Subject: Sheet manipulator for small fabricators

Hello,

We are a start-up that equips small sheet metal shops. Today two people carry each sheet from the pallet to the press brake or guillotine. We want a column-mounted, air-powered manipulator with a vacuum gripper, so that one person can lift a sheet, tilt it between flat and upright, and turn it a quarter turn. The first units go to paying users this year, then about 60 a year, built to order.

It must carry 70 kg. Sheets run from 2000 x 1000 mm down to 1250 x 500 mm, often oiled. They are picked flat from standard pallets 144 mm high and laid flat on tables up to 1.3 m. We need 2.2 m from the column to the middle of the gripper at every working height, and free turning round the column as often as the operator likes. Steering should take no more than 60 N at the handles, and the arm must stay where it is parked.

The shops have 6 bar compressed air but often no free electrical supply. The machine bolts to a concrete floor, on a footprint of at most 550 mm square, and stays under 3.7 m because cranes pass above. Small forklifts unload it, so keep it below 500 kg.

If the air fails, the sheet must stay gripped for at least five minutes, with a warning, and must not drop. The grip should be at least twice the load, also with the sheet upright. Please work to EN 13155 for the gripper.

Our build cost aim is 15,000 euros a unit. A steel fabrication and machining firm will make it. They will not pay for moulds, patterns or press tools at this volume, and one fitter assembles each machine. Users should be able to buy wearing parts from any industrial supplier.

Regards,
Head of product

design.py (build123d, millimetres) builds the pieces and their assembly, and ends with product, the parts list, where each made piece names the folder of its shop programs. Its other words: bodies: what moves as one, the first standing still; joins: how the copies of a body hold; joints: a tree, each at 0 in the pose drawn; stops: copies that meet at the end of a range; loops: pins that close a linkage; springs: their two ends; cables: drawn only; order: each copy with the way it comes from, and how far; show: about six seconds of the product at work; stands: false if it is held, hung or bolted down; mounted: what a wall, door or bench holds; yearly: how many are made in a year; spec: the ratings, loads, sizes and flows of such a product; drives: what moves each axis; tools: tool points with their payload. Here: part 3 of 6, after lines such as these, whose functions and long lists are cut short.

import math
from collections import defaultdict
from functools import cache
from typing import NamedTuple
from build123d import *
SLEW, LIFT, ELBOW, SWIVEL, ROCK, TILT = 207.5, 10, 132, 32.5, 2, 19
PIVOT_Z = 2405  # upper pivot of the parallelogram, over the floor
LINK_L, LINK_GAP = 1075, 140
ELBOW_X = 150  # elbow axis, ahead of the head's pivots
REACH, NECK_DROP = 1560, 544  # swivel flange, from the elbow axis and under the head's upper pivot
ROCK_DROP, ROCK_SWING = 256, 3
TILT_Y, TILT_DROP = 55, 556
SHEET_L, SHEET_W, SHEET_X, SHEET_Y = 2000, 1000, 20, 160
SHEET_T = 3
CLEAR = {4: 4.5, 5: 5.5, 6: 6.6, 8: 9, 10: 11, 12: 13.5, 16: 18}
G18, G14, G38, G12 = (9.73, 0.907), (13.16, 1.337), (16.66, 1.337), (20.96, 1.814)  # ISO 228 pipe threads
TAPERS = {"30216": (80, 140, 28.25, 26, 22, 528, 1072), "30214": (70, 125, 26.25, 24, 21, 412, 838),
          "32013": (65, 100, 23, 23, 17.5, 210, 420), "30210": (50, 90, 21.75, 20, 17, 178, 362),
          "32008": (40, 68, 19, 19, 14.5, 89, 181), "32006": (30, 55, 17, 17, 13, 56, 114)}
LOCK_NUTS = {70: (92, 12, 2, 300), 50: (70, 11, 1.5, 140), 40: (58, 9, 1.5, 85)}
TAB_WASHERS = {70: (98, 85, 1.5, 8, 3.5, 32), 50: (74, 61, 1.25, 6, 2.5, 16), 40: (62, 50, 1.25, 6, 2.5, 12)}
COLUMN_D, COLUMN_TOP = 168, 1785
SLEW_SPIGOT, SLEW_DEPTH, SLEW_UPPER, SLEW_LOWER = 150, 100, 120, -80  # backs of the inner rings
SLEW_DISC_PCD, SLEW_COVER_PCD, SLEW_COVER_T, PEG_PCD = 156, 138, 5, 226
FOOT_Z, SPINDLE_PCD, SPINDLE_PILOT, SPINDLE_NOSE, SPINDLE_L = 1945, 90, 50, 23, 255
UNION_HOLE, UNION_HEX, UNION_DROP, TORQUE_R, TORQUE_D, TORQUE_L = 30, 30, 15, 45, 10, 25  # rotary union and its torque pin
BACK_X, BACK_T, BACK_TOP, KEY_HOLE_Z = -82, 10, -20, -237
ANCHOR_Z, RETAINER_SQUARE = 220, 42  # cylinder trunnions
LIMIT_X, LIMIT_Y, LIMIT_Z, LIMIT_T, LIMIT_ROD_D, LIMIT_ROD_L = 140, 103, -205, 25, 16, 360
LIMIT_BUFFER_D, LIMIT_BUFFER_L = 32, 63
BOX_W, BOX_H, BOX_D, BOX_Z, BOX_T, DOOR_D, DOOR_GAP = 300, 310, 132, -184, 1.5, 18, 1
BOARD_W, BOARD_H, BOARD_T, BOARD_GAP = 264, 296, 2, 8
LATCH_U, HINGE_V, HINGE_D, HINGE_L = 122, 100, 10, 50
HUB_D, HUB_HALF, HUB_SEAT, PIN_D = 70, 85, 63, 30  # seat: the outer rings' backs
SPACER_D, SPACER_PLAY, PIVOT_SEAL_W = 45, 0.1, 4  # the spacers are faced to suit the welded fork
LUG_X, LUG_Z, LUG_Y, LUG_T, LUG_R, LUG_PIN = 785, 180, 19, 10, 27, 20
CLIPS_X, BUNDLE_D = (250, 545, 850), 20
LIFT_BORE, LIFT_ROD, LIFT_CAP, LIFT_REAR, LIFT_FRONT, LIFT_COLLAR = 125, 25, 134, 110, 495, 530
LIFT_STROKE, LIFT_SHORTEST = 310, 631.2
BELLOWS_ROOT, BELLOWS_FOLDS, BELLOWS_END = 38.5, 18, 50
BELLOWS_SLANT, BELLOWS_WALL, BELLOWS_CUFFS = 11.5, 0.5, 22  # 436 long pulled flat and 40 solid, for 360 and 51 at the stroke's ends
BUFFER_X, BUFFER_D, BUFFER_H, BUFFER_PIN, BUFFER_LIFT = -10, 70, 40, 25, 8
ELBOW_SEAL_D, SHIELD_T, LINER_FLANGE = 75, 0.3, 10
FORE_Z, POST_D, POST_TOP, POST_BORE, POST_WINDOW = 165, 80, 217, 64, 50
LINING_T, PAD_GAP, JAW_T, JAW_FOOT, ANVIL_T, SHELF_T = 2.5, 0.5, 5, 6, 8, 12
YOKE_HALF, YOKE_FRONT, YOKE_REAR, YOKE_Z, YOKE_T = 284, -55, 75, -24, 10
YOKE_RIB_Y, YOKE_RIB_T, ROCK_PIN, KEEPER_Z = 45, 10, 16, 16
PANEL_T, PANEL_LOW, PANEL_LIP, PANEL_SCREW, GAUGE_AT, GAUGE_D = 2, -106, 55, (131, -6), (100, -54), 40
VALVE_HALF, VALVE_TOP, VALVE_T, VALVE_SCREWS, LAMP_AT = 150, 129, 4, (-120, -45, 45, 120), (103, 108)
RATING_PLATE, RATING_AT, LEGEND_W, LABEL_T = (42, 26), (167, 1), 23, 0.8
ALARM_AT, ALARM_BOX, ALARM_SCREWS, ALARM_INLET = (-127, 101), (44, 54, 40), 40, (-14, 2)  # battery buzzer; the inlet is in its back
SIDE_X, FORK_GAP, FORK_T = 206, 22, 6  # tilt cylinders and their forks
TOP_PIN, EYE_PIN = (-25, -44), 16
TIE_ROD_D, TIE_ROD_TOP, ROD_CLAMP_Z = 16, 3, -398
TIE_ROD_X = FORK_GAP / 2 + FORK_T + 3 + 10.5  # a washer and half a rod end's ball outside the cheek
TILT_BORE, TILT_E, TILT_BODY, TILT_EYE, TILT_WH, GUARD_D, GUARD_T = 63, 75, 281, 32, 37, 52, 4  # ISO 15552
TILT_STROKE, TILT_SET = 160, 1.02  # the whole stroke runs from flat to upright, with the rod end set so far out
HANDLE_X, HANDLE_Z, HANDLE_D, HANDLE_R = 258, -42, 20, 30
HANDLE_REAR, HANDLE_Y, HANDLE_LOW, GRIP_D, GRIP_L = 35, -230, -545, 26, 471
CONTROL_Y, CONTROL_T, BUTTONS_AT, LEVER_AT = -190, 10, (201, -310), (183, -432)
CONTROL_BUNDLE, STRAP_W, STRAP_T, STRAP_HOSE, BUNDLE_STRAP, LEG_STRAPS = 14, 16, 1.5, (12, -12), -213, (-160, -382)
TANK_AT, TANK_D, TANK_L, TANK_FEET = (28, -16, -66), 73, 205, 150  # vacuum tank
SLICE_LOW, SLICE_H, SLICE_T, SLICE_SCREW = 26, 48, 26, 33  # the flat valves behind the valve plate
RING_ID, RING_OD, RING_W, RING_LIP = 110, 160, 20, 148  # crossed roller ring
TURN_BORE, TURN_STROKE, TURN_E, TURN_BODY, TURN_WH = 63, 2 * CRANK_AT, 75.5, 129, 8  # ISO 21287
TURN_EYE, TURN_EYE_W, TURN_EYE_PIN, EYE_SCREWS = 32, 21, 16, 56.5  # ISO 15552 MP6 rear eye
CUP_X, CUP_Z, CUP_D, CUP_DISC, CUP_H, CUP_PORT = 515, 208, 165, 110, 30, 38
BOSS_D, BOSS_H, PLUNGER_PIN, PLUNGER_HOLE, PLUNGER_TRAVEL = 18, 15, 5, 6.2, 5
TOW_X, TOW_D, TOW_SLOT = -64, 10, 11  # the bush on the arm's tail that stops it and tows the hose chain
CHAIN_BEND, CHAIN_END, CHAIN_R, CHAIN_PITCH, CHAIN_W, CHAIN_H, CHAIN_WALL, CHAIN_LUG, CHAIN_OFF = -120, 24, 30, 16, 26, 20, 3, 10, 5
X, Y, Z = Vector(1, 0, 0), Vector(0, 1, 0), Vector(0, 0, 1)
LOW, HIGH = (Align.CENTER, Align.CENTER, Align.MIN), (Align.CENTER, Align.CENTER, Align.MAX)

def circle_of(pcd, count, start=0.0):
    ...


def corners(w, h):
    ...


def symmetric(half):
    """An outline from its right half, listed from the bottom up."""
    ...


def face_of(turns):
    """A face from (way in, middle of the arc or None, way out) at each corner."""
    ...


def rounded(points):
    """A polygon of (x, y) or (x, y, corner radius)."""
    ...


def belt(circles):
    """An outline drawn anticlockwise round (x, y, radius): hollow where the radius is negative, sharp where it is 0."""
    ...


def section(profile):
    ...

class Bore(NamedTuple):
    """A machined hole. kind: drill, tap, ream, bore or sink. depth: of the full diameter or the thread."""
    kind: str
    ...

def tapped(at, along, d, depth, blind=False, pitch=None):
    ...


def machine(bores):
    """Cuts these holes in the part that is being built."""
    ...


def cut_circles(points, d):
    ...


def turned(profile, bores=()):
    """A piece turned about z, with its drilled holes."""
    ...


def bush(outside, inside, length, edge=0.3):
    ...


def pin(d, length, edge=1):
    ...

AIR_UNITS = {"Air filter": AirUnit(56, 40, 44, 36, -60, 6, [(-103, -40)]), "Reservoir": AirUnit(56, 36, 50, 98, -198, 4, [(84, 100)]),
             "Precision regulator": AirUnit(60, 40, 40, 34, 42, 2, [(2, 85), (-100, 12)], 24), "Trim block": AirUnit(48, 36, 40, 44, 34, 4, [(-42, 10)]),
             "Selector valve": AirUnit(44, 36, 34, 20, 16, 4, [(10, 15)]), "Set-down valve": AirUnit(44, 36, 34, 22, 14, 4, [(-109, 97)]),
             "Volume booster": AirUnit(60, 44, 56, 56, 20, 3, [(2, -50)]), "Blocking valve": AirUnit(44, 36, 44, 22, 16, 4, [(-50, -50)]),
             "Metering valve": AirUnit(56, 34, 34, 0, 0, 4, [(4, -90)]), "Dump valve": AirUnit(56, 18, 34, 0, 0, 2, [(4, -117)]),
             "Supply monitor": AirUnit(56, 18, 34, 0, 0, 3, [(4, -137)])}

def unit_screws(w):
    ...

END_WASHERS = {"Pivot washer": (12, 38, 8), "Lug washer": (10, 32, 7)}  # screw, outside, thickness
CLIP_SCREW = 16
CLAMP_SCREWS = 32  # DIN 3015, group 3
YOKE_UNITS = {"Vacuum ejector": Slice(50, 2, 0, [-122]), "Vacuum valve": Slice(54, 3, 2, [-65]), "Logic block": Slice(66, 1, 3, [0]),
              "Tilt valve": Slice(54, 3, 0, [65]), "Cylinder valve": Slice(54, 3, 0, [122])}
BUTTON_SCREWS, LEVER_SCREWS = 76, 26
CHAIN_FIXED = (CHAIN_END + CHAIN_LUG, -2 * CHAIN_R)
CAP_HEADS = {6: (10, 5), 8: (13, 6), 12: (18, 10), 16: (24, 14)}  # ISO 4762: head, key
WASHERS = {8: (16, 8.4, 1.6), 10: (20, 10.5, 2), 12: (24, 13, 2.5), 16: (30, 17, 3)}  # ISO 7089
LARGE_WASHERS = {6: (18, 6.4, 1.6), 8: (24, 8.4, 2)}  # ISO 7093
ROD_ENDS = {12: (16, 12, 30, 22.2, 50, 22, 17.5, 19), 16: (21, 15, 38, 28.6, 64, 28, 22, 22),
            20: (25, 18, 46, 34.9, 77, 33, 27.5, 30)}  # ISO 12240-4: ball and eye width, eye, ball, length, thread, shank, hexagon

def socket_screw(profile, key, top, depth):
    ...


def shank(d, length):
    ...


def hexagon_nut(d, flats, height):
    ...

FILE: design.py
@cache
def make_tab_washer(d):
    outside, ring, t, width, depth, _ = TAB_WASHERS[d]
    slot = LOCK_NUTS[d][0] / 2 - 2.4
    with BuildPart() as part:
        with BuildSketch():
            Circle(ring / 2)
            with PolarLocations((ring + outside) / 4 - 1, 12, 360 / 13, 12 * 360 / 13):
                Rectangle((outside - ring) / 2 + 2, 5)
            with Locations((slot - 3, 0)):
                Rectangle(6 + 2 * t, 5)
            cut_circles([(0, 0)], d + 0.2)
            with Locations((d / 2, 0)):
                Rectangle(2 * depth, width)
        extrude(amount=t)
        with Locations((slot + t / 2, 0)):
            Box(t, 5, t + 5, align=LOW)
    return part.part


@cache
def make_grease_shield():
    """Clamped behind the elbow's lower inner ring; its rim runs at the outer ring's face."""
    bore, outside, width, _, cup = TAPERS["30210"][:5]
    line = [(bore + 0.2, 0), (bore + 19, 0), (outside - 4, cup - width + 0.1), (outside - 2, cup - width + 0.1)]
    return turned([*line, *((d, z + SHIELD_T) for d, z in reversed(line))])


GREASE_NIPPLE_D = 6  # thread, major diameter
GREASE_NIPPLE_DEEP = 5.5  # length of the thread
GREASE_NIPPLE_AF = 7  # hexagon, across flats
GREASE_NIPPLE_BODY = 3  # height of the hexagon
GREASE_NIPPLE_ANGLE = 0  # the head's lean from the thread's axis
GREASE_NIPPLE_Z = 3  # height at which the head's axis leaves the thread's
GREASE_NIPPLE_OUT = 0  # along the head's axis to its foot
GREASE_NIPPLE_HEAD = 6.5  # diameter of the head's bead, which the coupler grips


@cache
def make_grease_nipple():  # DIN 71412 A
    lean = math.radians(GREASE_NIPPLE_ANGLE)
    along = (math.sin(lean), 0, math.cos(lean))
    with BuildPart() as nipple:
        Cylinder(GREASE_NIPPLE_D / 2, GREASE_NIPPLE_DEEP, align=(Align.CENTER, Align.CENTER, Align.MAX))
        chamfer(nipple.edges().group_by(Axis.Z)[0], 0.6)
        with BuildSketch():
            RegularPolygon(GREASE_NIPPLE_AF / 2, 6, major_radius=False, rotation=30)  # a flat faces +x
        extrude(amount=GREASE_NIPPLE_BODY)
        with BuildSketch(Plane(origin=(0, 0, GREASE_NIPPLE_Z), x_dir=(along[2], 0, -along[0]), z_dir=(0, -1, 0))):  # half the head
            f = GREASE_NIPPLE_OUT
            Polygon((0, 0), (3, 0), (3, f), (2.45, f + 1.4), (2.45, f + 2.8), (GREASE_NIPPLE_HEAD / 2, f + 3.8), (GREASE_NIPPLE_HEAD / 2, f + 4.9), (1.6, f + 7.5), (0, f + 7.5), align=None)
        revolve(axis=Axis((0, 0, GREASE_NIPPLE_Z), along))
        with Locations(Plane(origin=(0, 0, GREASE_NIPPLE_Z), x_dir=(along[2], 0, -along[0]), z_dir=along).offset(GREASE_NIPPLE_OUT + 7.5)):
            Cylinder(1, 1, mode=Mode.SUBTRACT)
            with Locations((0, 0, -0.9)):
                Sphere(0.9)  # the ball that closes it
        with Locations((0, 0, -GREASE_NIPPLE_DEEP)):
            Cylinder(1.25, GREASE_NIPPLE_DEEP + GREASE_NIPPLE_Z, align=(Align.CENTER, Align.CENTER, Align.MIN), mode=Mode.SUBTRACT)
    return nipple.part


@cache
def make_lock_nut(d):
    outside, height = LOCK_NUTS[d][:2]
    with BuildPart() as part:
        with BuildSketch(Plane.XZ):
            add(section([(d, 0), (outside - 9, 0), (outside, 3), (outside, height), (d, height)]))
        revolve(axis=Axis.Z)
        with PolarLocations(outside / 2, 4):
            Box(5, 6, height, align=LOW, mode=Mode.SUBTRACT)
    return part.part


def raceway(size, z):
    """The outer raceway's diameter at z."""
    bore, outside, width = TAPERS[size][:3]
    return outside - 0.36 * (outside - bore) + 0.45 * z


@cache
def make_outer_ring(size):
    outside, cup = TAPERS[size][1], TAPERS[size][4]
    return turned([(raceway(size, 0), 0), (outside, 0, 1), (outside, cup), (min(raceway(size, cup), outside - 2), cup)])


@cache
def make_inner_ring(size):
    bore, outside, width, cone, cup = TAPERS[size][:5]
    low, high, rib = width - 0.87 * cone, cup - 0.5, bore + 0.22 * (outside - bore)
    return turned([(bore, width - cone + 0.3), (rib, width - cone + 0.3), (rib, low), (raceway(size, low) - 0.08, low), (raceway(size, high) - 0.08, high),
                   (bore + 0.42 * (outside - bore), width - 0.14 * cone), (bore + 0.42 * (outside - bore), width), (bore, width, 1.5 if bore > 50 else 1)])


@cache
def make_ball_bearing_outer():
    return turned([(28.8, 0.3), (40, 0.3), (40, 0), (47, 0, 0.5), (47, 14, 0.5), (40, 14), (40, 13.7), (28.8, 13.7)])


@cache
def make_ball_bearing_inner():
    return turned(bush(28.6, 20, 14, 0.5))


@cache
def make_slewing_ring_outer():
    return turned([(135.1, 1), (RING_LIP - 2, 1), (RING_LIP - 2, 0), (RING_OD, 0, 0.6), (RING_OD, RING_W, 0.6), (RING_LIP - 2, RING_W),
                   (RING_LIP - 2, RING_W - 1), (135.1, RING_W - 1), (135.1, 15), (145.1, 10), (135.1, 5)])


@cache
def make_slewing_ring_inner():
    return turned([(RING_ID, 0, 0.6), (124, 0), (124, 1), (135, 1), (135, 5), (145, 10), (135, 15), (135, RING_W - 1), (124, RING_W - 1), (124, RING_W), (RING_ID, RING_W, 0.6)])


SEALS = {"Slew seal": (110, 140, 12, 130), "Elbow seal": (ELBOW_SEAL_D, 100, 10, 62), "Swivel seal": (50, 68, 8, 28),
         "Pivot seal": (SPACER_D, 55, PIVOT_SEAL_W, 6)}  # shaft, bore, width, grams


@cache
def make_shaft_seal(name):
    """The open side faces -z."""
    d, outside, w, _ = SEALS[name]
    k = min(1, (outside - d) / 16)
    return turned([(outside, 0), (outside, w, 0.5), (d + 4 * k, w), (d + 3 * k, 0.6 * w), (d, 0.3 * w), (d, 0.25 * w), (d + 4 * k, 0.1 * w), (d + 7 * k, 0.1 * w),
                   (d + 7 * k, 0.75 * w), (outside - 4 * k, 0.75 * w), (outside - 4 * k, 0)])


@cache
def make_rock_bush():
    return turned(bush(18, ROCK_PIN + 0.02, 20, 0.2))


@cache
def make_rod_end(d):
    _, eye, head, ball, length, thread, neck, flats = ROD_ENDS[d]
    with BuildPart() as part:
        with BuildSketch(Plane.XZ):
            add(section([(d, -length), (neck, -length), (neck, -0.62 * length), (eye, -0.4 * head), (0, -0.4 * head), (0, thread - length), (d, thread - length)]))
        revolve(axis=Axis.Z)
        with BuildSketch(Plane.XZ):
            add(belt([(0, 0, head / 2), (-0.3 * neck, -0.55 * length, 0), (0.3 * neck, -0.55 * length, 0)]))
        extrude(amount=eye / 2 + 0.1, both=True)
        with BuildSketch(Plane.XY.offset(-length)):
            RegularPolygon(flats / 2 + 0.1, 6, major_radius=False)
            cut_circles([(0, 0)], d)
        extrude(amount=d / 2)
        Sphere(ball / 2 + 0.03, mode=Mode.SUBTRACT)
    return part.part


@cache
def make_rod_end_ball(d):
    width, ball = ROD_ENDS[d][0], ROD_ENDS[d][3]
    with BuildPart() as part:
        Sphere(ball / 2)
        Box(ball + 1, width, ball + 1, mode=Mode.INTERSECT)
        Cylinder(d / 2, width, rotation=(90, 0, 0), mode=Mode.SUBTRACT)
    return part.part


# Cylinders lie along z from their rear eye, whose pin is y; the rods are drawn fully in.
LIFT_END, LIFT_TIES, LIFT_BOSS = 20, 110, 72
LIFT_PORTS = [tapped((LIFT_BOSS, 0, z), -X, G12[0], 12, pitch=G12[1]) for z in (LIFT_REAR + LIFT_END / 2, LIFT_FRONT - LIFT_END / 2)]
LIFT_SET = [tapped((0, 0, -26), Z, 8, 12)]


@cache
def make_lift_cylinder_barrel():
    with BuildPart() as part:
        for z in (LIFT_REAR, LIFT_FRONT - LIFT_END):
            with BuildSketch(Plane.XY.offset(z)):
                RectangleRounded(LIFT_CAP, LIFT_CAP, 12)
            extrude(amount=LIFT_END)
        with BuildSketch(Plane.XZ):
            add(section([(0, LIFT_REAR + 1), (LIFT_BORE + 7, LIFT_REAR + 1), (LIFT_BORE + 7, LIFT_FRONT - 1), (58, LIFT_FRONT - 1), (58, LIFT_COLLAR, 2),
                         (36, LIFT_COLLAR), (36, LIFT_COLLAR + 6), (0, LIFT_COLLAR + 6)]))
        revolve(axis=Axis.Z)
        with BuildSketch(Plane.XZ):
            add(belt([(0, 0, 26), (20, 50, 0), (34, LIFT_REAR, 0), (-34, LIFT_REAR, 0), (-20, 50, 0)]))
            cut_circles([(0, 0)], PIN_D)
        extrude(amount=25, both=True)
        with Locations((0, 0, LIFT_REAR - 14)), GridLocations(LIFT_TIES, LIFT_TIES, 2, 2):
            Cylinder(5, LIFT_FRONT - LIFT_REAR + 28, align=LOW)
        for z in (LIFT_REAR - 10, LIFT_FRONT):
            with BuildSketch(Plane.XY.offset(z)):
                with GridLocations(LIFT_TIES, LIFT_TIES, 2, 2):
                    RegularPolygon(8, 6, major_radius=False)
            extrude(amount=10)
        with Locations(*[Plane(b.at, z_dir=b.along) for b in LIFT_PORTS]):
            Cylinder(14, 16, align=LOW)
        with Locations((0, 0, LIFT_REAR + LIFT_END)):
            Cylinder(LIFT_BORE / 2, LIFT_FRONT - LIFT_REAR - 2 * LIFT_END, align=LOW, mode=Mode.SUBTRACT)
            Cylinder(LIFT_ROD / 2 + 0.05, LIFT_COLLAR, align=LOW, mode=Mode.SUBTRACT)
        machine(LIFT_PORTS + LIFT_SET)
    return part.part


def piston_rod(bore, room, stroke, rod, shoulder, thread, length):
    """room: from and to, of the barrel's inside."""
    face = room[1] - stroke
    return turned([(0, room[0]), (bore - 0.1, room[0]), (bore - 0.1, face), (rod, face), (rod, shoulder), (thread, shoulder), (thread, shoulder + length, 1), (0, shoulder + length)])


LIFT_SHOULDER, TILT_SHOULDER, TURN_SHOULDER = LIFT_SHORTEST - 77 - 10, TILT_EYE + TILT_BODY + TILT_WH, TURN_EYE + TURN_BODY + TURN_WH


@cache
def make_lift_cylinder_rod():
    return piston_rod(LIFT_BORE, (LIFT_REAR + LIFT_END, LIFT_FRONT - LIFT_END), LIFT_STROKE, LIFT_ROD, LIFT_SHOULDER, 20, 40)


def bellows(length):
    """From the cylinder's collar to the rod end's shank."""
    rise = (length - BELLOWS_CUFFS) / BELLOWS_FOLDS / 2
    depth, wall = math.sqrt(BELLOWS_SLANT ** 2 - rise ** 2), BELLOWS_WALL * BELLOWS_SLANT / rise
    folds = [(BELLOWS_ROOT + 2 * depth * (k % 2), 8 + rise * k) for k in range(2 * BELLOWS_FOLDS + 1)]
    return turned([(36, 0), (BELLOWS_ROOT, 0), *folds, (31.5, length - 9), (31.5, length), (26.7, length), (26.7, length - 11),
                   *((d - 2 * wall, z) for d, z in reversed(folds)), (36, 6)])


def lug_point(side, lift):
    """Where the upper (1) or lower (-1) lug's pin stands on the mast."""
    return (Rot(0, -lift, 0) * Pos(LUG_X, 0, side * LUG_Z)).position


def lift_length(side, lift=LIFT):
    return (lug_point(side, lift) - Z * side * ANCHOR_Z).length


@cache
def make_upper_bellows():
    return bellows(lift_length(1) - BELLOWS_END - LIFT_COLLAR)


@cache
def make_lower_bellows():
    return bellows(lift_length(-1) - BELLOWS_END - LIFT_COLLAR)


def profile_barrel(start, length, e, cap, bore, rod, room, slots):
    """Adds a square cylinder to the part that is being built: two caps, and a barrel with sensor slots."""
    for z, h, w in ((start, cap, e), (start + cap, length - 2 * cap, e - 2), (start + length - cap, cap, e)):
        extrude(Pos(0, 0, z) * rounded(symmetric([(w / 2, -w / 2, 0.11 * e), (w / 2, w / 2, 0.11 * e)])), amount=h)
    with Locations((0, 0, start + cap)), PolarLocations(e / 2 - 1, 4), Locations(*[(0, y, 0) for y in slots]):
        Box(5, 5, length - 2 * cap, align=LOW, mode=Mode.SUBTRACT)
    with Locations((0, 0, room[0])):
        Cylinder(bore / 2, room[1] - room[0], align=LOW, mode=Mode.SUBTRACT)
        Cylinder(rod / 2 + 0.05, length, align=LOW, mode=Mode.SUBTRACT)


def rear_eye(reach, e, radius, width, bore):
    """Adds a rear eye on its flange."""
    extrude(Pos(0, 0, reach - 8) * rounded(symmetric([(e / 2, -e / 2, 0.11 * e), (e / 2, e / 2, 0.11 * e)])), amount=8)
    extrude(Plane.XZ * belt([(0, 0, radius), (0.36 * e, reach - 8, 0), (-0.36 * e, reach - 8, 0)]), amount=width / 2, both=True)
    Cylinder(bore / 2, width, rotation=(90, 0, 0), mode=Mode.SUBTRACT)
    head, key = CAP_HEADS[8]
    for x, y in corners(EYE_SCREWS, EYE_SCREWS):  # the heads of the flange's screws
        with Locations((x, y, reach - 8)):
            Cylinder(head / 2, 5, align=HIGH)
        extrude(Pos(x, y, reach - 13) * rounded(circle_of(key / math.cos(math.pi / 6), 6)), amount=4, mode=Mode.SUBTRACT)


TILT_ROOM, TURN_ROOM = (TILT_EYE + 40, TILT_EYE + TILT_BODY - 40), (TURN_EYE + 16, TURN_EYE + TURN_BODY - 16)
TILT_PORTS = [tapped((0, TILT_E / 2, z), -Y, G38[0], 10, pitch=G38[1]) for z in (TILT_EYE + 20, TILT_EYE + TILT_BODY - 20)]
TURN_PORTS = [tapped((0, -TURN_E / 2, z), Y, G18[0], 8, pitch=G18[1]) for z in (TURN_EYE + 8, TURN_EYE + TURN_BODY - 8)]


def brake_holes(brake):
    """Four fixing threads, then the port."""
    return ([tapped((x, y, 0), Z, brake.screw, 2 * brake.screw) for x, y in corners(brake.tg, brake.tg)]
            + [tapped((brake.e / 2, 0, 8), -X, G18[0], 7, pitch=G18[1])])


def brake_rod_holes(brake):
    return [tapped((0, 0, brake.length + brake.wh), -Z, brake.thread, 14)]


@cache
def make_tilt_cylinder_barrel():
    with BuildPart() as part:
        with Locations((0, 0, TILT_EYE + TILT_BODY)):
            Cylinder(22.5, 27, align=LOW)
        profile_barrel(TILT_EYE, TILT_BODY, TILT_E, 32, TILT_BORE, 20, TILT_ROOM, (-12, 12))
        rear_eye(TILT_EYE, TILT_E, 16, FORK_GAP - 1, EYE_PIN)
        machine(TILT_PORTS)
    return part.part


@cache
def make_tilt_cylinder_rod():
    return piston_rod(TILT_BORE, TILT_ROOM, TILT_STROKE, 20, TILT_SHOULDER, 16, 32)


@cache
def make_turn_cylinder_barrel():
    with BuildPart() as part:
        profile_barrel(TURN_EYE, TURN_BODY, TURN_E, 14, TURN_BORE, 16, TURN_ROOM, (0,))
        rear_eye(TURN_EYE, TURN_E, 19, TURN_EYE_W, TURN_EYE_PIN)
        machine(TURN_PORTS)
    return part.part


@cache
def make_turn_cylinder_rod():
    return piston_rod(TURN_BORE, TURN_ROOM, TURN_STROKE, 16, TURN_SHOULDER, 12, 22)


@cache
def make_brake_cylinder_barrel(brake):
    with BuildPart() as part:
        profile_barrel(0, brake.length, brake.e, 16, brake.bore, brake.rod, (16, brake.length - 14), (0,))
        machine(brake_holes(brake))
    return part.part


@cache
def make_brake_cylinder_rod(brake):
    top, face = brake.length + brake.wh, brake.length - 19
    return turned([(0, 16), (brake.bore - 0.1, 16), (brake.bore - 0.1, face), (brake.rod, face), (brake.rod, top), (0, top)], brake_rod_holes(brake))


@cache
def make_brake_lining(brake):
    return turned(pin(brake.pad, LINING_T, 0.2))


# Thread, tube, hexagon, height, reach
ELBOWS = {"G1/8": (G18, 6, 13, 12, 19), "G1/4": (G14, 6, 21, 14, 23), "G1/2": (G12, 12, 27, 17, 28)}
HOSE_BREAK, TILT_CHECK, VACUUM_FUSE = (G12, 12, 24, 32, 28), (G38, 8, 22, 14, 23), (G18, 6, 13, 16, 19)
CHECK_PILOT = Plane((18, 0, 28), z_dir=X).location  # the mouths for their pilot tubes
STOP_PILOT = Plane((0, -20, 13), z_dir=-Y).location


def angle_fitting(sizes, body):
    """body: the height of its hexagon."""
    (d, _), tube, flats, height, reach = sizes
    with BuildPart() as part:
        Cylinder(d / 2, 6, align=HIGH)
        with BuildSketch():
            RegularPolygon(flats / 2, 6, major_radius=False)
        extrude(amount=body)
        Cylinder(tube / 2 + 3.2, height + tube / 2 + 3.2, align=LOW)
        with Locations(Plane.YZ.shift_origin((0, 0, height))):
            Cylinder(tube / 2 + 2.8, reach, align=LOW)
            Cylinder(tube / 2, reach, align=LOW, mode=Mode.SUBTRACT)
        with Locations((0, 0, height)):
            Cylinder(tube / 2 - 1, height + 6, align=HIGH, mode=Mode.SUBTRACT)
    return part.part


@cache
def make_push_in_elbow(size):
    return angle_fitting(ELBOWS[size], 4)


@cache
def make_hose_break_valve():  # its poppet sits in the hexagon, straight in the cylinder's port
    return angle_fitting(HOSE_BREAK, 20)


def pilot_port(mouth, length):
    """Adds a push-in port for 4 mm tube to the part that is being built."""
    with Locations(mouth):
        Cylinder(4.5, length, align=HIGH)
        Cylinder(2, 8, align=HIGH, mode=Mode.SUBTRACT)


@cache
def make_tilt_check_valve():  # its poppet and throttle sit straight in the cylinder's port
    with BuildPart() as part:
        add(angle_fitting(TILT_CHECK, 6))
        with Locations((0, 0, 21)):
            Cylinder(8, 14, align=LOW)
        pilot_port(CHECK_PILOT, 18)
    return part.part


@cache
def make_vacuum_fuse():
    return angle_fitting(VACUUM_FUSE, 8)


@cache
def make_stop_valve():
    """Stands in a lift cylinder's idle port; its silencer lies along the barrel, toward +x."""
    with BuildPart() as part:
        Cylinder(G12[0] / 2, 6, align=HIGH)
        with BuildSketch():
            RegularPolygon(12, 6, major_radius=False)
        extrude(amount=4)
        Cylinder(11.5, 22, align=LOW)
        with Locations(Plane.YZ.shift_origin((0, 0, 13))):
            Cylinder(6.5, 20, align=LOW)
            with Locations((0, 0, 18)):
                Cylinder(8, 36, align=LOW)
        pilot_port(STOP_PILOT, 20)
    return part.part


SENSOR_W, SENSOR_L = 18, 30
SENSOR_MOUTH = Plane((0, -SENSOR_W / 2 - 12, SENSOR_L / 2), z_dir=-Y).location


@cache
def make_piston_sensor():
    """Its clip goes over a tie rod that lies along z."""
    with BuildPart() as part:
        with BuildSketch():
            add(rounded(symmetric([(SENSOR_W / 2, -SENSOR_W / 2 - 8, 2), (SENSOR_W / 2, 3)])))
            with Locations((0, 5)):
                SlotCenterToCenter(10, 10, rotation=90, mode=Mode.SUBTRACT)
        extrude(amount=SENSOR_L)
        pilot_port(SENSOR_MOUTH, 6)
    return part.part


@cache
def make_blanking_plug():
    return socket_screw([*shank(G18[0], 6), (G18[0], 0), (14, 0), (14, 3, 0.5), (0, 3)], 5, 3, 5)


@cache
def make_silencer():
    return turned([(0, -6), (G12[0], -6), (G12[0], 0), (25, 0), (25, 5), (21, 5), (17, 22), (0, 22)])


@cache
def make_drain_cock():
    """A needle valve with a knurled head."""
    return turned([(4, -6), (G14[0], -6), (G14[0], 0), (17, 0), (17, 12), (9, 12), (9, 16), (22, 16, 1), (22, 24, 1), (4, 24)])


UNION_L = 58


@cache
def make_union_stator():  # the fork lets it float on the torque pin
    with BuildPart() as part:
        with BuildSketch(Plane.XZ):
            add(section([(12, -UNION_L), (19, -UNION_L), (19, -46), (44, -46, 2), (44, 0), (20.1, 0), (20.1, -12), (32.1, -12), (32.1, -24.1), (20.1, -24.1),
                         (20.1, -36), (12, -36)]))
        revolve(axis=Axis.Z)
        with BuildSketch():
            add(rounded([(18, -10), (TORQUE_R + 9, -10, 2), (TORQUE_R + 9, 10, 2), (18, 10)]))
            with Locations((TORQUE_R + 9, 0)):
                SlotOverall(32, TORQUE_D + 0.1, mode=Mode.SUBTRACT)
        extrude(amount=-5)
    return part.part


UNION_NECK = FOOT_Z - SPINDLE_L - (COLUMN_TOP - SLEW_DEPTH - SLEW_COVER_T - UNION_DROP)


@cache
def make_union_rotor():  # its hexagon lies under the cover, where a spanner reaches it through the hatch
    with BuildPart() as part:
        with BuildSketch(Plane.XZ):
            add(section([(10, -35), (20, -35), (20, -24), (32, -24), (32, -12.1), (20, -12.1), (20, 1), (UNION_HOLE - 2, 1), (UNION_HOLE - 2, UNION_NECK),
                         (G12[0], UNION_NECK), (G12[0], UNION_NECK + 12, 1), (10, UNION_NECK + 12)]))
        revolve(axis=Axis.Z)
        with BuildSketch(Plane.XY.offset(1)):
            RegularPolygon(UNION_HEX / 2, 6, major_radius=False)
            cut_circles([(0, 0)], 10)
        extrude(amount=UNION_DROP - 3)
    return part.part


@cache
def make_torque_sleeve():
    return turned(bush(TORQUE_D, 6.4, TORQUE_L))


PORT_H = 8


def unit_ports(unit):
    """From left to right, the upper row first."""
    across = (-1, 0, 1) if unit.ports % 3 == 0 else (-1, 1)
    return [(k * (unit.w / 2 - 10), y, unit.depth + PORT_H) for y in ((9, -9) if unit.ports > 3 else (0,)) for k in across]


def unit_holes(w):
    return [tapped((x, y, 0), Z, 5, 10) for x, y in unit_screws(w)]


def push_in_ports(mouths):
    """Adds them to the part that is being built."""
    with Locations(*mouths):
        Cylinder(7.5, PORT_H, align=HIGH)
        Cylinder(6, 2 * PORT_H, align=HIGH, mode=Mode.SUBTRACT)

@cache
def make_air_unit(name):
    unit = AIR_UNITS[name]
    w, h, depth, d, length = unit[:5]
    way = math.copysign(1, length)
    with BuildPart() as part:
        Box(w, h, depth, align=LOW)
        chamfer(part.edges().filter_by(Axis.Y), 2)
        if length:
            with Locations(Plane((0, way * h / 2, max(depth, d) / 2), z_dir=Y * way)):
                Cylinder(d / 2 - 1, abs(length), align=LOW)
            fillet(part.edges().filter_by(GeomType.CIRCLE).sort_by(Axis.Y)[-1 if way > 0 else 0], d / 5)
        if unit.dial:
            with Locations((0, 0, depth)):
                Cylinder(unit.dial / 2, 14, align=LOW)
        push_in_ports(unit_ports(unit))
        machine(unit_holes(w))
    return part.part


def slice_ports(unit):
    """The frames of its mouths from left to right, those below first; x is the yoke's, y is up and z points to the plate."""
    return [Plane(((k - (count - 1) / 2) * (unit.w - 18) / max(count - 1, 1), v, -SLICE_T / 2), z_dir=way).location
            for count, v, way in ((unit.below, SLICE_LOW - PORT_H, -Y), (unit.above, SLICE_LOW + SLICE_H + PORT_H, Y)) for k in range(count)]


@cache
def make_valve_slice(name):
    unit = YOKE_UNITS[name]
    with BuildPart() as part:
        with Locations((0, SLICE_LOW + SLICE_H / 2)):
            Box(unit.w, SLICE_H, SLICE_T, align=HIGH)
        chamfer(part.edges().filter_by(Axis.Y), 1.5)
        push_in_ports(slice_ports(unit))
        with Locations(*[(x, SLICE_SCREW) for x, _ in unit_screws(unit.w)]):
            Hole(CLEAR[5] / 2)
    return part.part


TANK_TOP = YOKE_Z - TANK_AT[2]
TANK_HOLES = [tapped((s * TANK_FEET / 2, 0, TANK_TOP), -Z, 6, 10) for s in (-1, 1)]
TANK_INLET = tapped((TANK_L / 2, 0, 14), -X, G18[0], 8, pitch=G18[1])
TANK_PORTS = [Plane((x, TANK_D / 2 + PORT_H - 2, 0), z_dir=Y).location for x in (-70, -35)]


@cache
def make_vacuum_tank():
    with BuildPart() as part:
        Cylinder(TANK_D / 2, TANK_L, rotation=(0, 90, 0))
        fillet(part.edges().filter_by(GeomType.CIRCLE), 15)
        with Locations(*[b.at for b in TANK_HOLES]):
            Cylinder(9, 14, align=HIGH)
        push_in_ports(TANK_PORTS)
        machine([*TANK_HOLES, TANK_INLET])
    return part.part


@cache
def make_safety_valve():
    return turned([(0, -6), (G14[0], -6), (G14[0], 0), (19, 0), (19, 8), (15, 8), (15, 30), (9, 30), (9, 38, 1), (0, 38)])


BULKHEAD_NUTS = {G14: ("Bulkhead nut", "G1/4", 17, 4), G12: ("Large bulkhead nut", "G1/2", 26, 8)}  # name, size, across flats, grams


@cache
def make_bulkhead_nut(size):
    return hexagon_nut(size[0], BULKHEAD_NUTS[size][2], 4)


@cache
def make_board_spacer():
    return turned(bush(12, 6.4, BOARD_GAP))


def hinge_drop(side):
    """A weld-on hinge's section, whose flat faces +x."""
    return rounded([(-HINGE_D / 2, -HINGE_D / 2, HINGE_D / 2), *((HINGE_D / 2, s * HINGE_D / 2, HINGE_D / 2 if s != side else 0.5) for s in (-1, 1)),
                    (-HINGE_D / 2, HINGE_D / 2, HINGE_D / 2)])


HINGE_PIN, HINGE_GROOVE = 6, HINGE_L / 2 + 0.3


@cache
def make_hinge_pin_half():  # the pin passes through the eye and takes a clip
    with BuildPart() as part:
        extrude(hinge_drop(1), amount=-HINGE_L / 2)
        with BuildSketch(Plane.XZ):
            add(section([(0, 0), (HINGE_PIN, 0), (HINGE_PIN, HINGE_GROOVE), (4, HINGE_GROOVE), (4, HINGE_GROOVE + 0.75), (HINGE_PIN, HINGE_GROOVE + 0.75),
                         (HINGE_PIN, HINGE_GROOVE + 3, 0.8), (0, HINGE_GROOVE + 3)]))
        revolve(axis=Axis.Z)
    return part.part


@cache
def make_hinge_eye_half():
    with BuildPart() as part:
        extrude(hinge_drop(-1), amount=HINGE_L / 2)
        Cylinder(HINGE_PIN / 2 + 0.05, HINGE_L / 2, align=LOW, mode=Mode.SUBTRACT)
    return part.part


@cache
def make_hinge_clip():  # DIN 6799
    with BuildPart() as part:
        with BuildSketch():
            Circle(4.5)
            cut_circles([(0, 0)], 4)
            with Locations((4.5, 0)):
                Rectangle(9, 3.4, mode=Mode.SUBTRACT)
        extrude(amount=0.7)
    return part.part


LATCH_GRIP, TONGUE_T = DOOR_D + DOOR_GAP + BOX_T, 2.5
LATCH_HOLES = [tapped((0, 0, -LATCH_GRIP), Z, 6, 10)]


@cache
def make_latch_barrel():
    return turned([(12.1, -16), (19, -16), (19, 0), (25, 0), (25, 4, 1), (12.1, 4)])


@cache
def make_latch_nut():
    return hexagon_nut(19, 22, 3)


@cache
def make_latch_wing():
    with BuildPart() as part:
        with BuildSketch(Plane.XZ):
            add(section([(0, -LATCH_GRIP), (16, -LATCH_GRIP), (16, -16.1), (12, -16.1), (12, 4.1), (18, 4.1), (18, 7), (0, 7)]))
        revolve(axis=Axis.Z)
        with Locations((0, 0, 7)):
            Box(6, 28, 12, align=LOW)
        machine(LATCH_HOLES)
    return part.part


@cache
def make_latch_tongue():
    with BuildPart() as part:
        with BuildSketch():
            add(belt([(0, 0, 9), (17, 0, 7)]))
            cut_circles([(0, 0)], 6.4)
        extrude(amount=TONGUE_T)
    return part.part


@cache
def make_rubber_buffer():
    return turned(bush(BUFFER_D, BUFFER_PIN - 0.6, BUFFER_H, 2))


@cache
def make_limit_buffer():
    return turned(bush(LIMIT_BUFFER_D, LIMIT_ROD_D - 0.4, LIMIT_BUFFER_L, 1))


@cache
def make_post_plug():
    bore, head = POST_BORE, POST_D - 3
    return turned([(bore - 5, -10), (bore + 0.08, -10, 1), (bore + 0.08, 0), (head, 0), (head, 3, 1.5), (0, 3), (0, 0), (bore - 5, 0)])


@cache
def make_grommet(hole, t):
    return turned([(hole - 7, -t), (hole, -t, 0.5), (hole, 0), (hole + 8, 0), (hole + 8, 4, 1.5), (hole - 7, 4, 1.5)])


CLIP_H = BUNDLE_D / 2 + 5


@cache
def make_hose_clip():
    """A saddle with a strap round the bundle, which runs along x."""
    with BuildPart() as part:
        with BuildSketch(Plane.YZ):
            add(belt([(0, CLIP_H, BUNDLE_D / 2 + 3.5), (-6, 0, 0), (6, 0, 0)]))
            cut_circles([(0, CLIP_H)], BUNDLE_D + 1)
        extrude(amount=7, both=True)
        with Locations((CLIP_SCREW / 2 + 2, 0)):
            Box(CLIP_SCREW + 10, 12, 2, align=LOW)
        with Locations((CLIP_SCREW, 0, 2)):
            Hole(CLEAR[5] / 2)
    return part.part


@cache
def make_pipe_clamp(d, flats, screws, thread):
    """Half of a DIN 3015 clamp round a pipe along y; it lies above z = 0.5."""
    with BuildPart() as part:
        with Locations((0, 0, 0.5)):
            Box(screws + 13, 26, flats - 0.5, align=LOW)
        chamfer(part.edges().filter_by(Axis.Z), 2)
        Cylinder(d / 2, 26, rotation=(90, 0, 0), mode=Mode.SUBTRACT)
        with Locations((-screws / 2, 0, flats), (screws / 2, 0, flats)):
            Hole(thread / 2)
    return part.part


HANDLE_CLAMP, GRIP_CLAMP = (HANDLE_D, YOKE_Z - HANDLE_Z, CLAMP_SCREWS), (GRIP_D, 17, 40)


@cache
def make_handle_clamp():
    return make_pipe_clamp(*HANDLE_CLAMP, CLEAR[6])


@cache
def make_handle_clamp_cap():
    return make_pipe_clamp(*HANDLE_CLAMP, 6)


@cache
def make_grip_clamp_cover():
    return make_pipe_clamp(*GRIP_CLAMP, CLEAR[6])


@cache
def make_grip_clamp_base():
    return make_pipe_clamp(*GRIP_CLAMP, 6)


@cache
def make_foam_grip():
    return turned([(0, -3), (GRIP_D, -3, 2), (GRIP_D, GRIP_L, 1), (HANDLE_D, GRIP_L), (HANDLE_D, 0), (0, 0)])


@cache
def make_rod_clamp():
    with BuildPart() as part:
        with BuildSketch():
            SlotCenterToCenter(2 * TIE_ROD_X, 26)
            cut_circles([(-TIE_ROD_X, 0), (TIE_ROD_X, 0)], TIE_ROD_D)
        extrude(amount=14)
    return part.part


BUTTON_BOX, BUTTON_Z = (30, 100, 28), (10, -25)
BUTTON_BOX_HOLES = [tapped((0, s * BUTTON_SCREWS / 2, 0), Z, 5, 12) for s in (1, -1)]
LEVER_BOX = (30, 48, 28)
LEVER_BOX_HOLES = [tapped((0, s * LEVER_SCREWS / 2, 0), Z, 5, 12) for s in (1, -1)]


@cache
def make_button_box():
    with BuildPart() as part:
        Box(*BUTTON_BOX, align=LOW)
        fillet(part.edges().filter_by(Axis.Y), 2)
        with Locations(*[(0, y, BUTTON_BOX[2]) for y in BUTTON_Z]):
            Hole(5, 8)
        with Locations(*[(0, y + 17, BUTTON_BOX[2]) for y in BUTTON_Z]):
            Box(21, 12, 1)  # legend plates
        machine(BUTTON_BOX_HOLES)
    return part.part


@cache
def make_push_button():
    return turned([(0, -8), (10, -8), (10, 0), (14, 0), (14, 8, 1.5), (0, 8)])


@cache
def make_lever_valve():
    with BuildPart() as part:
        Box(*LEVER_BOX, align=LOW)
        chamfer(part.edges().filter_by(Axis.Y), 1.5)
        with Locations(Plane((0, LEVER_BOX[1] / 2, LEVER_BOX[2] / 2), z_dir=Y)):
            Cylinder(10, 4, align=LOW)
        with Locations(*[(0, y, LEVER_BOX[2] / 2) for y in (-10, 10)]):
            Cylinder(6, LEVER_BOX[0] + 16, rotation=(0, 90, 0))  # push-in ports
        with Locations(Plane((0, -LEVER_BOX[1] / 2, LEVER_BOX[2] / 2), z_dir=-Y, x_dir=X)):
            Box(LEVER_BOX[0] - 4, LEVER_BOX[2] - 4, 6, align=LOW)  # spring cap
        machine(LEVER_BOX_HOLES)
    return part.part


@cache
def make_valve_lever():
    with BuildPart() as part:
        Cylinder(9, 14, align=LOW)
        with Locations(Plane.YZ.shift_origin((0, 0, 7))):
            Cone(3, 4.5, 46, align=LOW)
    return part.part


@cache
def make_gauge_case():
    return turned([(6, -34), (12, -34), (12, -24), (GAUGE_D, -24, 1), (GAUGE_D, 0), (GAUGE_D + 4, 0), (GAUGE_D + 4, 5, 2), (34, 5), (34, 0), (0, 0), (0, -26), (6, -26)])


@cache
def make_gauge_dial():
    with BuildPart() as part:
        Cylinder(17, 1, align=LOW)
        Cylinder(1, 2.5, align=LOW)
        with Locations((0, 0, 1)), PolarLocations(14, 11, -45, 297):
            Box(4, 0.6, 0.6, mode=Mode.SUBTRACT)
    return part.part


@cache
def make_gauge_pointer():
    with BuildPart() as part:
        with BuildSketch():
            add(belt([(0, 0, 2.5), (14, 0, 0.4)]))
            cut_circles([(0, 0)], 2)
        extrude(amount=1)
    return part.part


@cache
def make_gauge_window():
    return turned(pin(34, 1, 0.1))


@cache
def make_gauge_nut():
    return hexagon_nut(GAUGE_D, 46, 5)


LAMP_PORT = Plane((-6, 0, -VALVE_T - SLICE_T / 2), z_dir=-X).location


@cache
def make_indicator_body():
    back = -VALVE_T - SLICE_T / 2 - 5
    return turned([(0, back), (12, back, 1), (12, 0), (23, 0), (23, 9, 1), (14, 9), (14, 6), (0, 6)], [Bore("drill", tuple(LAMP_PORT.position), tuple(X), 4, 8)])


@cache
def make_legend_plate():
    with BuildPart() as part:
        with BuildSketch():
            add(rounded(symmetric([(LEGEND_W / 2, -LEGEND_W / 2, 10), (LEGEND_W / 2, VALVE_TOP - LAMP_AT[1], 1)])))
            cut_circles([(0, 0)], 12.2)
        extrude(amount=LABEL_T)
    return part.part


@cache
def make_rating_plate():
    with BuildPart() as part:
        with BuildSketch():
            RectangleRounded(*RATING_PLATE, 2)
        extrude(amount=LABEL_T)
    return part.part


@cache
def make_indicator_lens():
    return turned([(0, 6), (14, 6), (14, 12, 3), (0, 12)])


ALARM_HOLES = [tapped((0, s * ALARM_SCREWS / 2, 0), Z, 6, 10) for s in (1, -1)]
ALARM_VACUUM = Plane((*ALARM_INLET, 0), z_dir=-Z).location
ALARM_SIGNAL = Plane((ALARM_BOX[0] / 2 + 4, -12, ALARM_BOX[2] / 2), z_dir=X).location


@cache
def make_alarm_box():
    with BuildPart() as part:
        Box(*ALARM_BOX, align=LOW)
        chamfer(part.edges().filter_by(Axis.Z), 2)
        with Locations((0, 8, ALARM_BOX[2])):  # the sounder
            Cylinder(14, 3, align=LOW)
            Cylinder(4, 3, align=LOW, mode=Mode.SUBTRACT)
        with Locations((0, -17, ALARM_BOX[2])):  # the test button
            Cylinder(5, 3, align=LOW)
        pilot_port(ALARM_SIGNAL, 6)
        machine([*ALARM_HOLES, Bore("drill", (*ALARM_INLET, 0), tuple(Z), 4, 8)])
    return part.part


@cache
def make_plunger_body():
    with BuildPart() as part:
        Cylinder(5, 17, align=HIGH)
        with BuildSketch():
            RegularPolygon(6.5, 6, major_radius=False)
        extrude(amount=6)
        Hole(PLUNGER_PIN / 2 + 0.03)
    return part.part


@cache
def make_plunger_knob():
    return turned([(0, -22), (PLUNGER_PIN, -22, 0.4), (PLUNGER_PIN, 6), (12, 6), (12, 15), (21, 18), (21, 24, 2), (0, 26)])


CLAMP_LEVER_HOLES = [tapped((0, 0, 0), Z, 8, 14)]


@cache
def make_clamping_lever():
    with BuildPart() as part:
        Cylinder(8, 30, align=LOW)
        with BuildSketch(Plane.XZ):
            add(rounded([(0, 18), (58, 30, 2), (58, 37, 2), (0, 29)]))
        extrude(amount=4.5, both=True)
        machine(CLAMP_LEVER_HOLES)
    return part.part


def chain_band(half):
    """The hose chain's side view, half wide on each side of its middle line."""
    low, sharp = -2 * CHAIN_R, lambda x, y: (Vector(x, y), None, Vector(x, y))
    bend = lambda off: (Vector(CHAIN_BEND, off), Vector(CHAIN_BEND - CHAIN_R - off, -CHAIN_R), Vector(CHAIN_BEND, low - off))
    return face_of([bend(half), sharp(CHAIN_END, low - half), sharp(CHAIN_END, low + half), bend(-half)[::-1]])


def chain_lug(x, y):
    """Adds an end bracket's lug, with its hole at x, y, to the part that is being built."""
    with Locations((x - 2, y)):
        Box(2 * CHAIN_LUG, CHAIN_H - 4, CHAIN_WALL, align=HIGH)
    with Locations((x, y)):
        Cylinder(CLEAR[6] / 2, CHAIN_WALL, align=HIGH, mode=Mode.SUBTRACT)


@cache
def make_hose_chain():
    """The side with the lugs lies on z = 0."""
    gaps = ([Pos(x, -2 * CHAIN_R) * Rot(0, 0, -90) for x in range(CHAIN_END - CHAIN_PITCH, CHAIN_BEND, -CHAIN_PITCH)]
            + [Pos(CHAIN_BEND, -CHAIN_R) * Rot(0, 0, turn) * Pos(CHAIN_R, 0) for turn in range(120, 271, 30)])
    with BuildPart() as part:
        extrude(chain_band(CHAIN_H / 2), amount=-CHAIN_W)
        extrude(Pos(0, 0, -CHAIN_WALL) * chain_band(CHAIN_H / 2 - 2), amount=2 * CHAIN_WALL - CHAIN_W, mode=Mode.SUBTRACT)
        with Locations(*gaps):
            with Locations((CHAIN_H / 2, 0)):
                Box(CHAIN_H, 2, CHAIN_W, align=HIGH, mode=Mode.SUBTRACT)
            with Locations((0, 0, -CHAIN_WALL)):
                Box(CHAIN_H + 2, 7, CHAIN_W - 2 * CHAIN_WALL, align=HIGH, mode=Mode.SUBTRACT)
        chain_lug(*CHAIN_FIXED)
    return part.part


@cache
def make_hose_chain_end():
    """The link that the arm tows."""
    length = TOW_X - CHAIN_LUG - CHAIN_BEND
    with BuildPart() as part:
        with Locations((CHAIN_BEND + length / 2, 0, -CHAIN_W / 2)):
            Box(length, CHAIN_H, CHAIN_W)
            Box(length, CHAIN_H - 4, CHAIN_W - 2 * CHAIN_WALL, mode=Mode.SUBTRACT)
        chain_lug(TOW_X, 0)
    return part.part


@cache
def make_hose_strap():
    """Round a control bar along z, and the hose at one of its corners."""
    w, t = (BUTTONS_AT[0] - LEVER_AT[0]) / 2, CONTROL_T / 2
    loop = lambda off: belt([(-w, -t, off), (*STRAP_HOSE, CONTROL_BUNDLE / 2 + off), (w, t, off), (-w, t, off)])
    with BuildPart() as part:
        with BuildSketch():
            add(loop(STRAP_T))
            add(loop(0), mode=Mode.SUBTRACT)
        extrude(amount=STRAP_W / 2, both=True)
    return part.part


@cache
def make_hose_coupling():
    half = [(12, 0, 0.5), (17, 0, 0.5), (17, 3), (15, 3), (15, 5), (20, 5, 1), (20, 19, 1), (17, 19)]
    return turned(half + [(d, 44 - z, *edge) for d, z, *edge in reversed(half)])


CUP_BACK = 21
CUP_HOLES = [tapped((0, 0, CUP_H), -Z, 12, 21), tapped((CUP_PORT, 0, CUP_BACK), -Z, G18[0], 8, pitch=G18[1])]


@cache
def make_cup_disc():
    return turned([(0, 5), (30, 5), (36, 8), (132, 8), (132, 14), (CUP_DISC, 14), (CUP_DISC, CUP_BACK, 1), (32, CUP_BACK), (28, CUP_H), (0, CUP_H)],
                  CUP_HOLES + [Bore("drill", (CUP_PORT, 0, CUP_BACK), tuple(-Z), 6, CUP_BACK)])


@cache
def make_cup_lip():
    with BuildPart() as part:
        with BuildSketch(Plane.XZ):
            add(section([(150, 0), (CUP_D, 0), (CUP_D, 2), (146, 10), (146, 20, 3), (CUP_DISC, 20), (CUP_DISC, 14), (132, 14), (132, 8),
                         (96, 8), (96, 0), (110, 0), (110, 3), (116, 3), (116, 0), (130, 0), (130, 4), (138, 4)]))
        revolve(axis=Axis.Z)
        with PolarLocations(56, 12):  # the tread's grooves drain a sheet's oil
            Box(20, 3, 3, align=LOW, mode=Mode.SUBTRACT)
    return part.part


@cache
def make_cup_valve():
    """Stands on its thread; the tube leaves toward +y."""
    with BuildPart() as part:
        Cylinder(G18[0] / 2, 7, align=HIGH)
        with BuildSketch():
            RegularPolygon(7, 6, major_radius=False, rotation=30)
        extrude(amount=24)
        Cylinder(6.5, 38, align=LOW)
        with Locations(Plane((0, 0, 31), z_dir=Y)):
            Cylinder(6, 20, align=LOW)
            Cylinder(4, 20, align=LOW, mode=Mode.SUBTRACT)
        with Locations((0, 0, 31)):
            Cylinder(2.5, 38, align=HIGH, mode=Mode.SUBTRACT)
    return part.part


@cache
def make_cup_valve_handle():
    with BuildPart() as part:
        with Locations(Plane.YZ.shift_origin((0, 0, 13)).offset(7)):
            Cylinder(4.5, 4, align=LOW)
            with Locations((0, 0, 4)):
                Box(5, 20, 7, align=LOW)
    return part.part


@cache
def make_supply_plug():
    return turned([(7, 0), (12, 0), (12, 18), (19, 18), (19, 30), (18, 30), (18, 58, 1), (12, 58), (12, 30), (7, 30)])


@cache
def make_steel_sheet():
    with BuildPart() as part:
        Box(SHEET_L, SHEET_W, SHEET_T, align=HIGH)
    return part.part


# ======== Frames ========

def facing(at, way, x=None):
    """The frame at a point whose z is way."""
    return Plane(at, x_dir=x, z_dir=way).location


def plate(at, x, y, t):
    """The frame of a flat piece whose mid-plane passes through a point and whose sketch lies along x and y."""
    return facing(at, x.cross(y), x) * Pos(0, 0, -t / 2)


def spot(frame, *at):
    return (frame * Pos(*at)).position


def heading(frame, way):
    return spot(frame, *way) - frame.position


def listed(vector):
    return [round(c, 8) for c in vector]


FLIP, FRONT, SIDES = Rot(180, 0, 0), Rot(90, 0, 0), (1, -1)
WORLD = Location()
MAST = Rot(0, 0, SLEW) * Pos(0, 0, PIVOT_Z)
ARM, LINK = MAST * Rot(0, -LIFT, 0), MAST * Pos(0, 0, -LINK_GAP) * Rot(0, -LIFT, 0)
HEAD = ARM * Pos(LINK_L, 0, 0) * Rot(0, LIFT, 0)
FORE = HEAD * Pos(ELBOW_X, 0, 0) * Rot(0, 0, ELBOW)
NECK = FORE * Pos(REACH, 0, -NECK_DROP)
WRIST = NECK * Rot(0, 0, SWIVEL)
YOKE = WRIST * Pos(0, 0, -ROCK_DROP) * Rot(0, ROCK, 0)
CRADLE = YOKE * Pos(0, TILT_Y, -TILT_DROP) * Rot(-TILT, 0, 0)
BOX = MAST * facing((BACK_X, 0, BOX_Z), -X, -Y)

PLACES, BODIES, JOINS, JOINTS, LOOPS, SPRINGS, DRIVES = defaultdict(list), defaultdict(list), [], [], [], [], []


class Unit:
    """A sub-assembly: the frame that its pieces are placed in, the body that carries them, and the steps that build it."""

    def __init__(self, name, body, frame):
        self.name, self.body, self.frame, self.steps = name, body, frame, []

    def place(self, piece, at=WORLD, body=None, **joins):
        PLACES[piece].append(self.frame * at)
        copy = f"{piece}-{len(PLACES[piece])}"
        BODIES[body or self.body].append(copy)
        for kind, others in joins.items():
            JOINS.extend([copy, other, kind] for other in ([others] if isinstance(others, str) else others))
        return copy

    def step(self, copies, way, travel):
        """way: where they come from, or a list of straight moves from their place outward."""
        if isinstance(way, list):
            self.steps.append({"put": copies, "path": [listed(heading(self.frame, move)) for move in way]})
        else:
            self.steps.append({"put": copies, "from": listed(heading(self.frame, way).normalized()), "travel": travel})

    def put(self, piece, at=WORLD, way=None, travel=60, body=None, **joins):
        """One copy, or a list of them in one step. They come along their own z unless way says otherwise."""
        places = at if isinstance(at, list) else [at]
        copies = [self.place(piece, p, body, **joins) for p in places]
        self.step(copies, way or heading(places[0], Z), travel)
        return copies if isinstance(at, list) else copies[0]

    def add(self, unit, way, travel=0):
        self.steps.append({"group": unit.name, "steps": unit.steps})
        self.step(["@" + unit.name], way, travel)

    def screw(self, kind, d, length, seats, washer=None, body=None, travel=0):
        """Screws whose heads, or the washers under them, bear at these frames."""
        if washer:
            self.put(f"{washer} M{d}", seats, travel=20, body=body)
            seats = [s * Pos(0, 0, (WASHERS if washer == "Washer" else LARGE_WASHERS)[d][2]) for s in seats]
        return self.put(f"{kind} screw M{d}x{length}", seats, travel=travel or length + 2, body=body)

    def end_screws(self, at, half, kind, d, length, body=None):
        """A large washer and a screw on each end of a pin whose middle is the frame at, along its y."""
        for s in SIDES:
            self.screw(kind, d, length, [at * facing((0, s * half, 0), Y * s)], "Large washer", body)

    def end_washers(self, at, half, piece, body=None, sides=SIDES):
        """The same with a thick washer and a countersunk screw."""
        d, _, t = END_WASHERS[piece]
        for s in sides:
            seat = at * facing((0, s * half, 0), Y * s)
            self.put(piece, seat, body=body)
            self.screw("Countersunk", d, 2 * d + 1 if d > 10 else 2 * d, [seat * Pos(0, 0, t)], body=body)

    def pair(self, fixed, moving, at, way, travel, fixed_body=None, moving_body=None, moved=WORLD):
        """Both parts of a bought unit, in one step."""
        copies = [self.place(fixed, at, fixed_body), self.place(moving, at * moved, moving_body)]
        self.step(copies, way, travel)
        return copies

    def taper(self, size, at, housing, housing_body, shaft_body):
        outer, inner = self.pair(f"Outer ring {size}", f"Inner ring {size}", at, heading(at, Z), 70, housing_body, shaft_body)
        JOINS.append([outer, housing, "press"])
        return inner

    def lock_nut(self, d, at, body):
        """A tab washer and a nut behind a bearing; the frame's x points to the keyway."""
        self.put(f"Tab washer {d}", at, body=body)
        self.put(f"Lock nut M{d}", at * Pos(0, 0, TAB_WASHERS[d][2]), body=body)

    def grease_nipple(self, at, housing_holes):
        self.put("Grease nipple", at * port(housing_holes[-1], Z), travel=20)

    def rod_end(self, d, at, ball_body, body=None, ball=WORLD):
        """It is screwed onto a rod from its eye's side."""
        return self.pair(f"Rod end M{d}", f"Rod end ball {d}", at, heading(at, Z), 40, body, ball_body, ball)


def joint(name, kind, on, moves, frame, axis, ends=None, **more):
    JOINTS.append({"name": name, "type": kind, "on": on, "moves": moves, "at": listed(frame.position), "axis": listed(heading(frame, axis)),
                   **({"range": [round(e, 2) for e in ends]} if ends else {}), **more})


def loop(first, second, frame):
    LOOPS.append({"between": [first, second], "at": listed(frame.position), "axis": listed(heading(frame, Y))})


def strut(name, on, moves, frame, start, end_at, pose, ends, pin):
    """The joints of a barrel pinned at start and of its rod, pinned at end_at(angle): its frame and its length in the pose."""
    line = end_at(pose) - start
    place = frame * facing(start, line, pin.cross(line))
    lines = [end_at(ends[0] + (ends[1] - ends[0]) * k / 30) - start for k in range(31)]
    swings = [math.degrees(math.atan2(line.cross(v).dot(pin), line.dot(v))) for v in lines]
    strokes = [v.length - line.length for v in lines]
    joint(f"{name} pivot", "hinge", on, f"{name} barrel", place, Y, (min(*swings, 0), max(*swings, 0)))
    joint(f"{name} stroke", "slide", f"{name} barrel", f"{name} rod", place, Z, (min(*strokes, 0), max(*strokes, 0)))
    loop(f"{name} rod", moves, place * Pos(0, 0, line.length))
    return place, line.length


def port(bore, outlet):
    """The frame of a fitting in this port, with its tube leaving toward outlet."""
    return facing(bore.at, -Vector(bore.along), outlet)
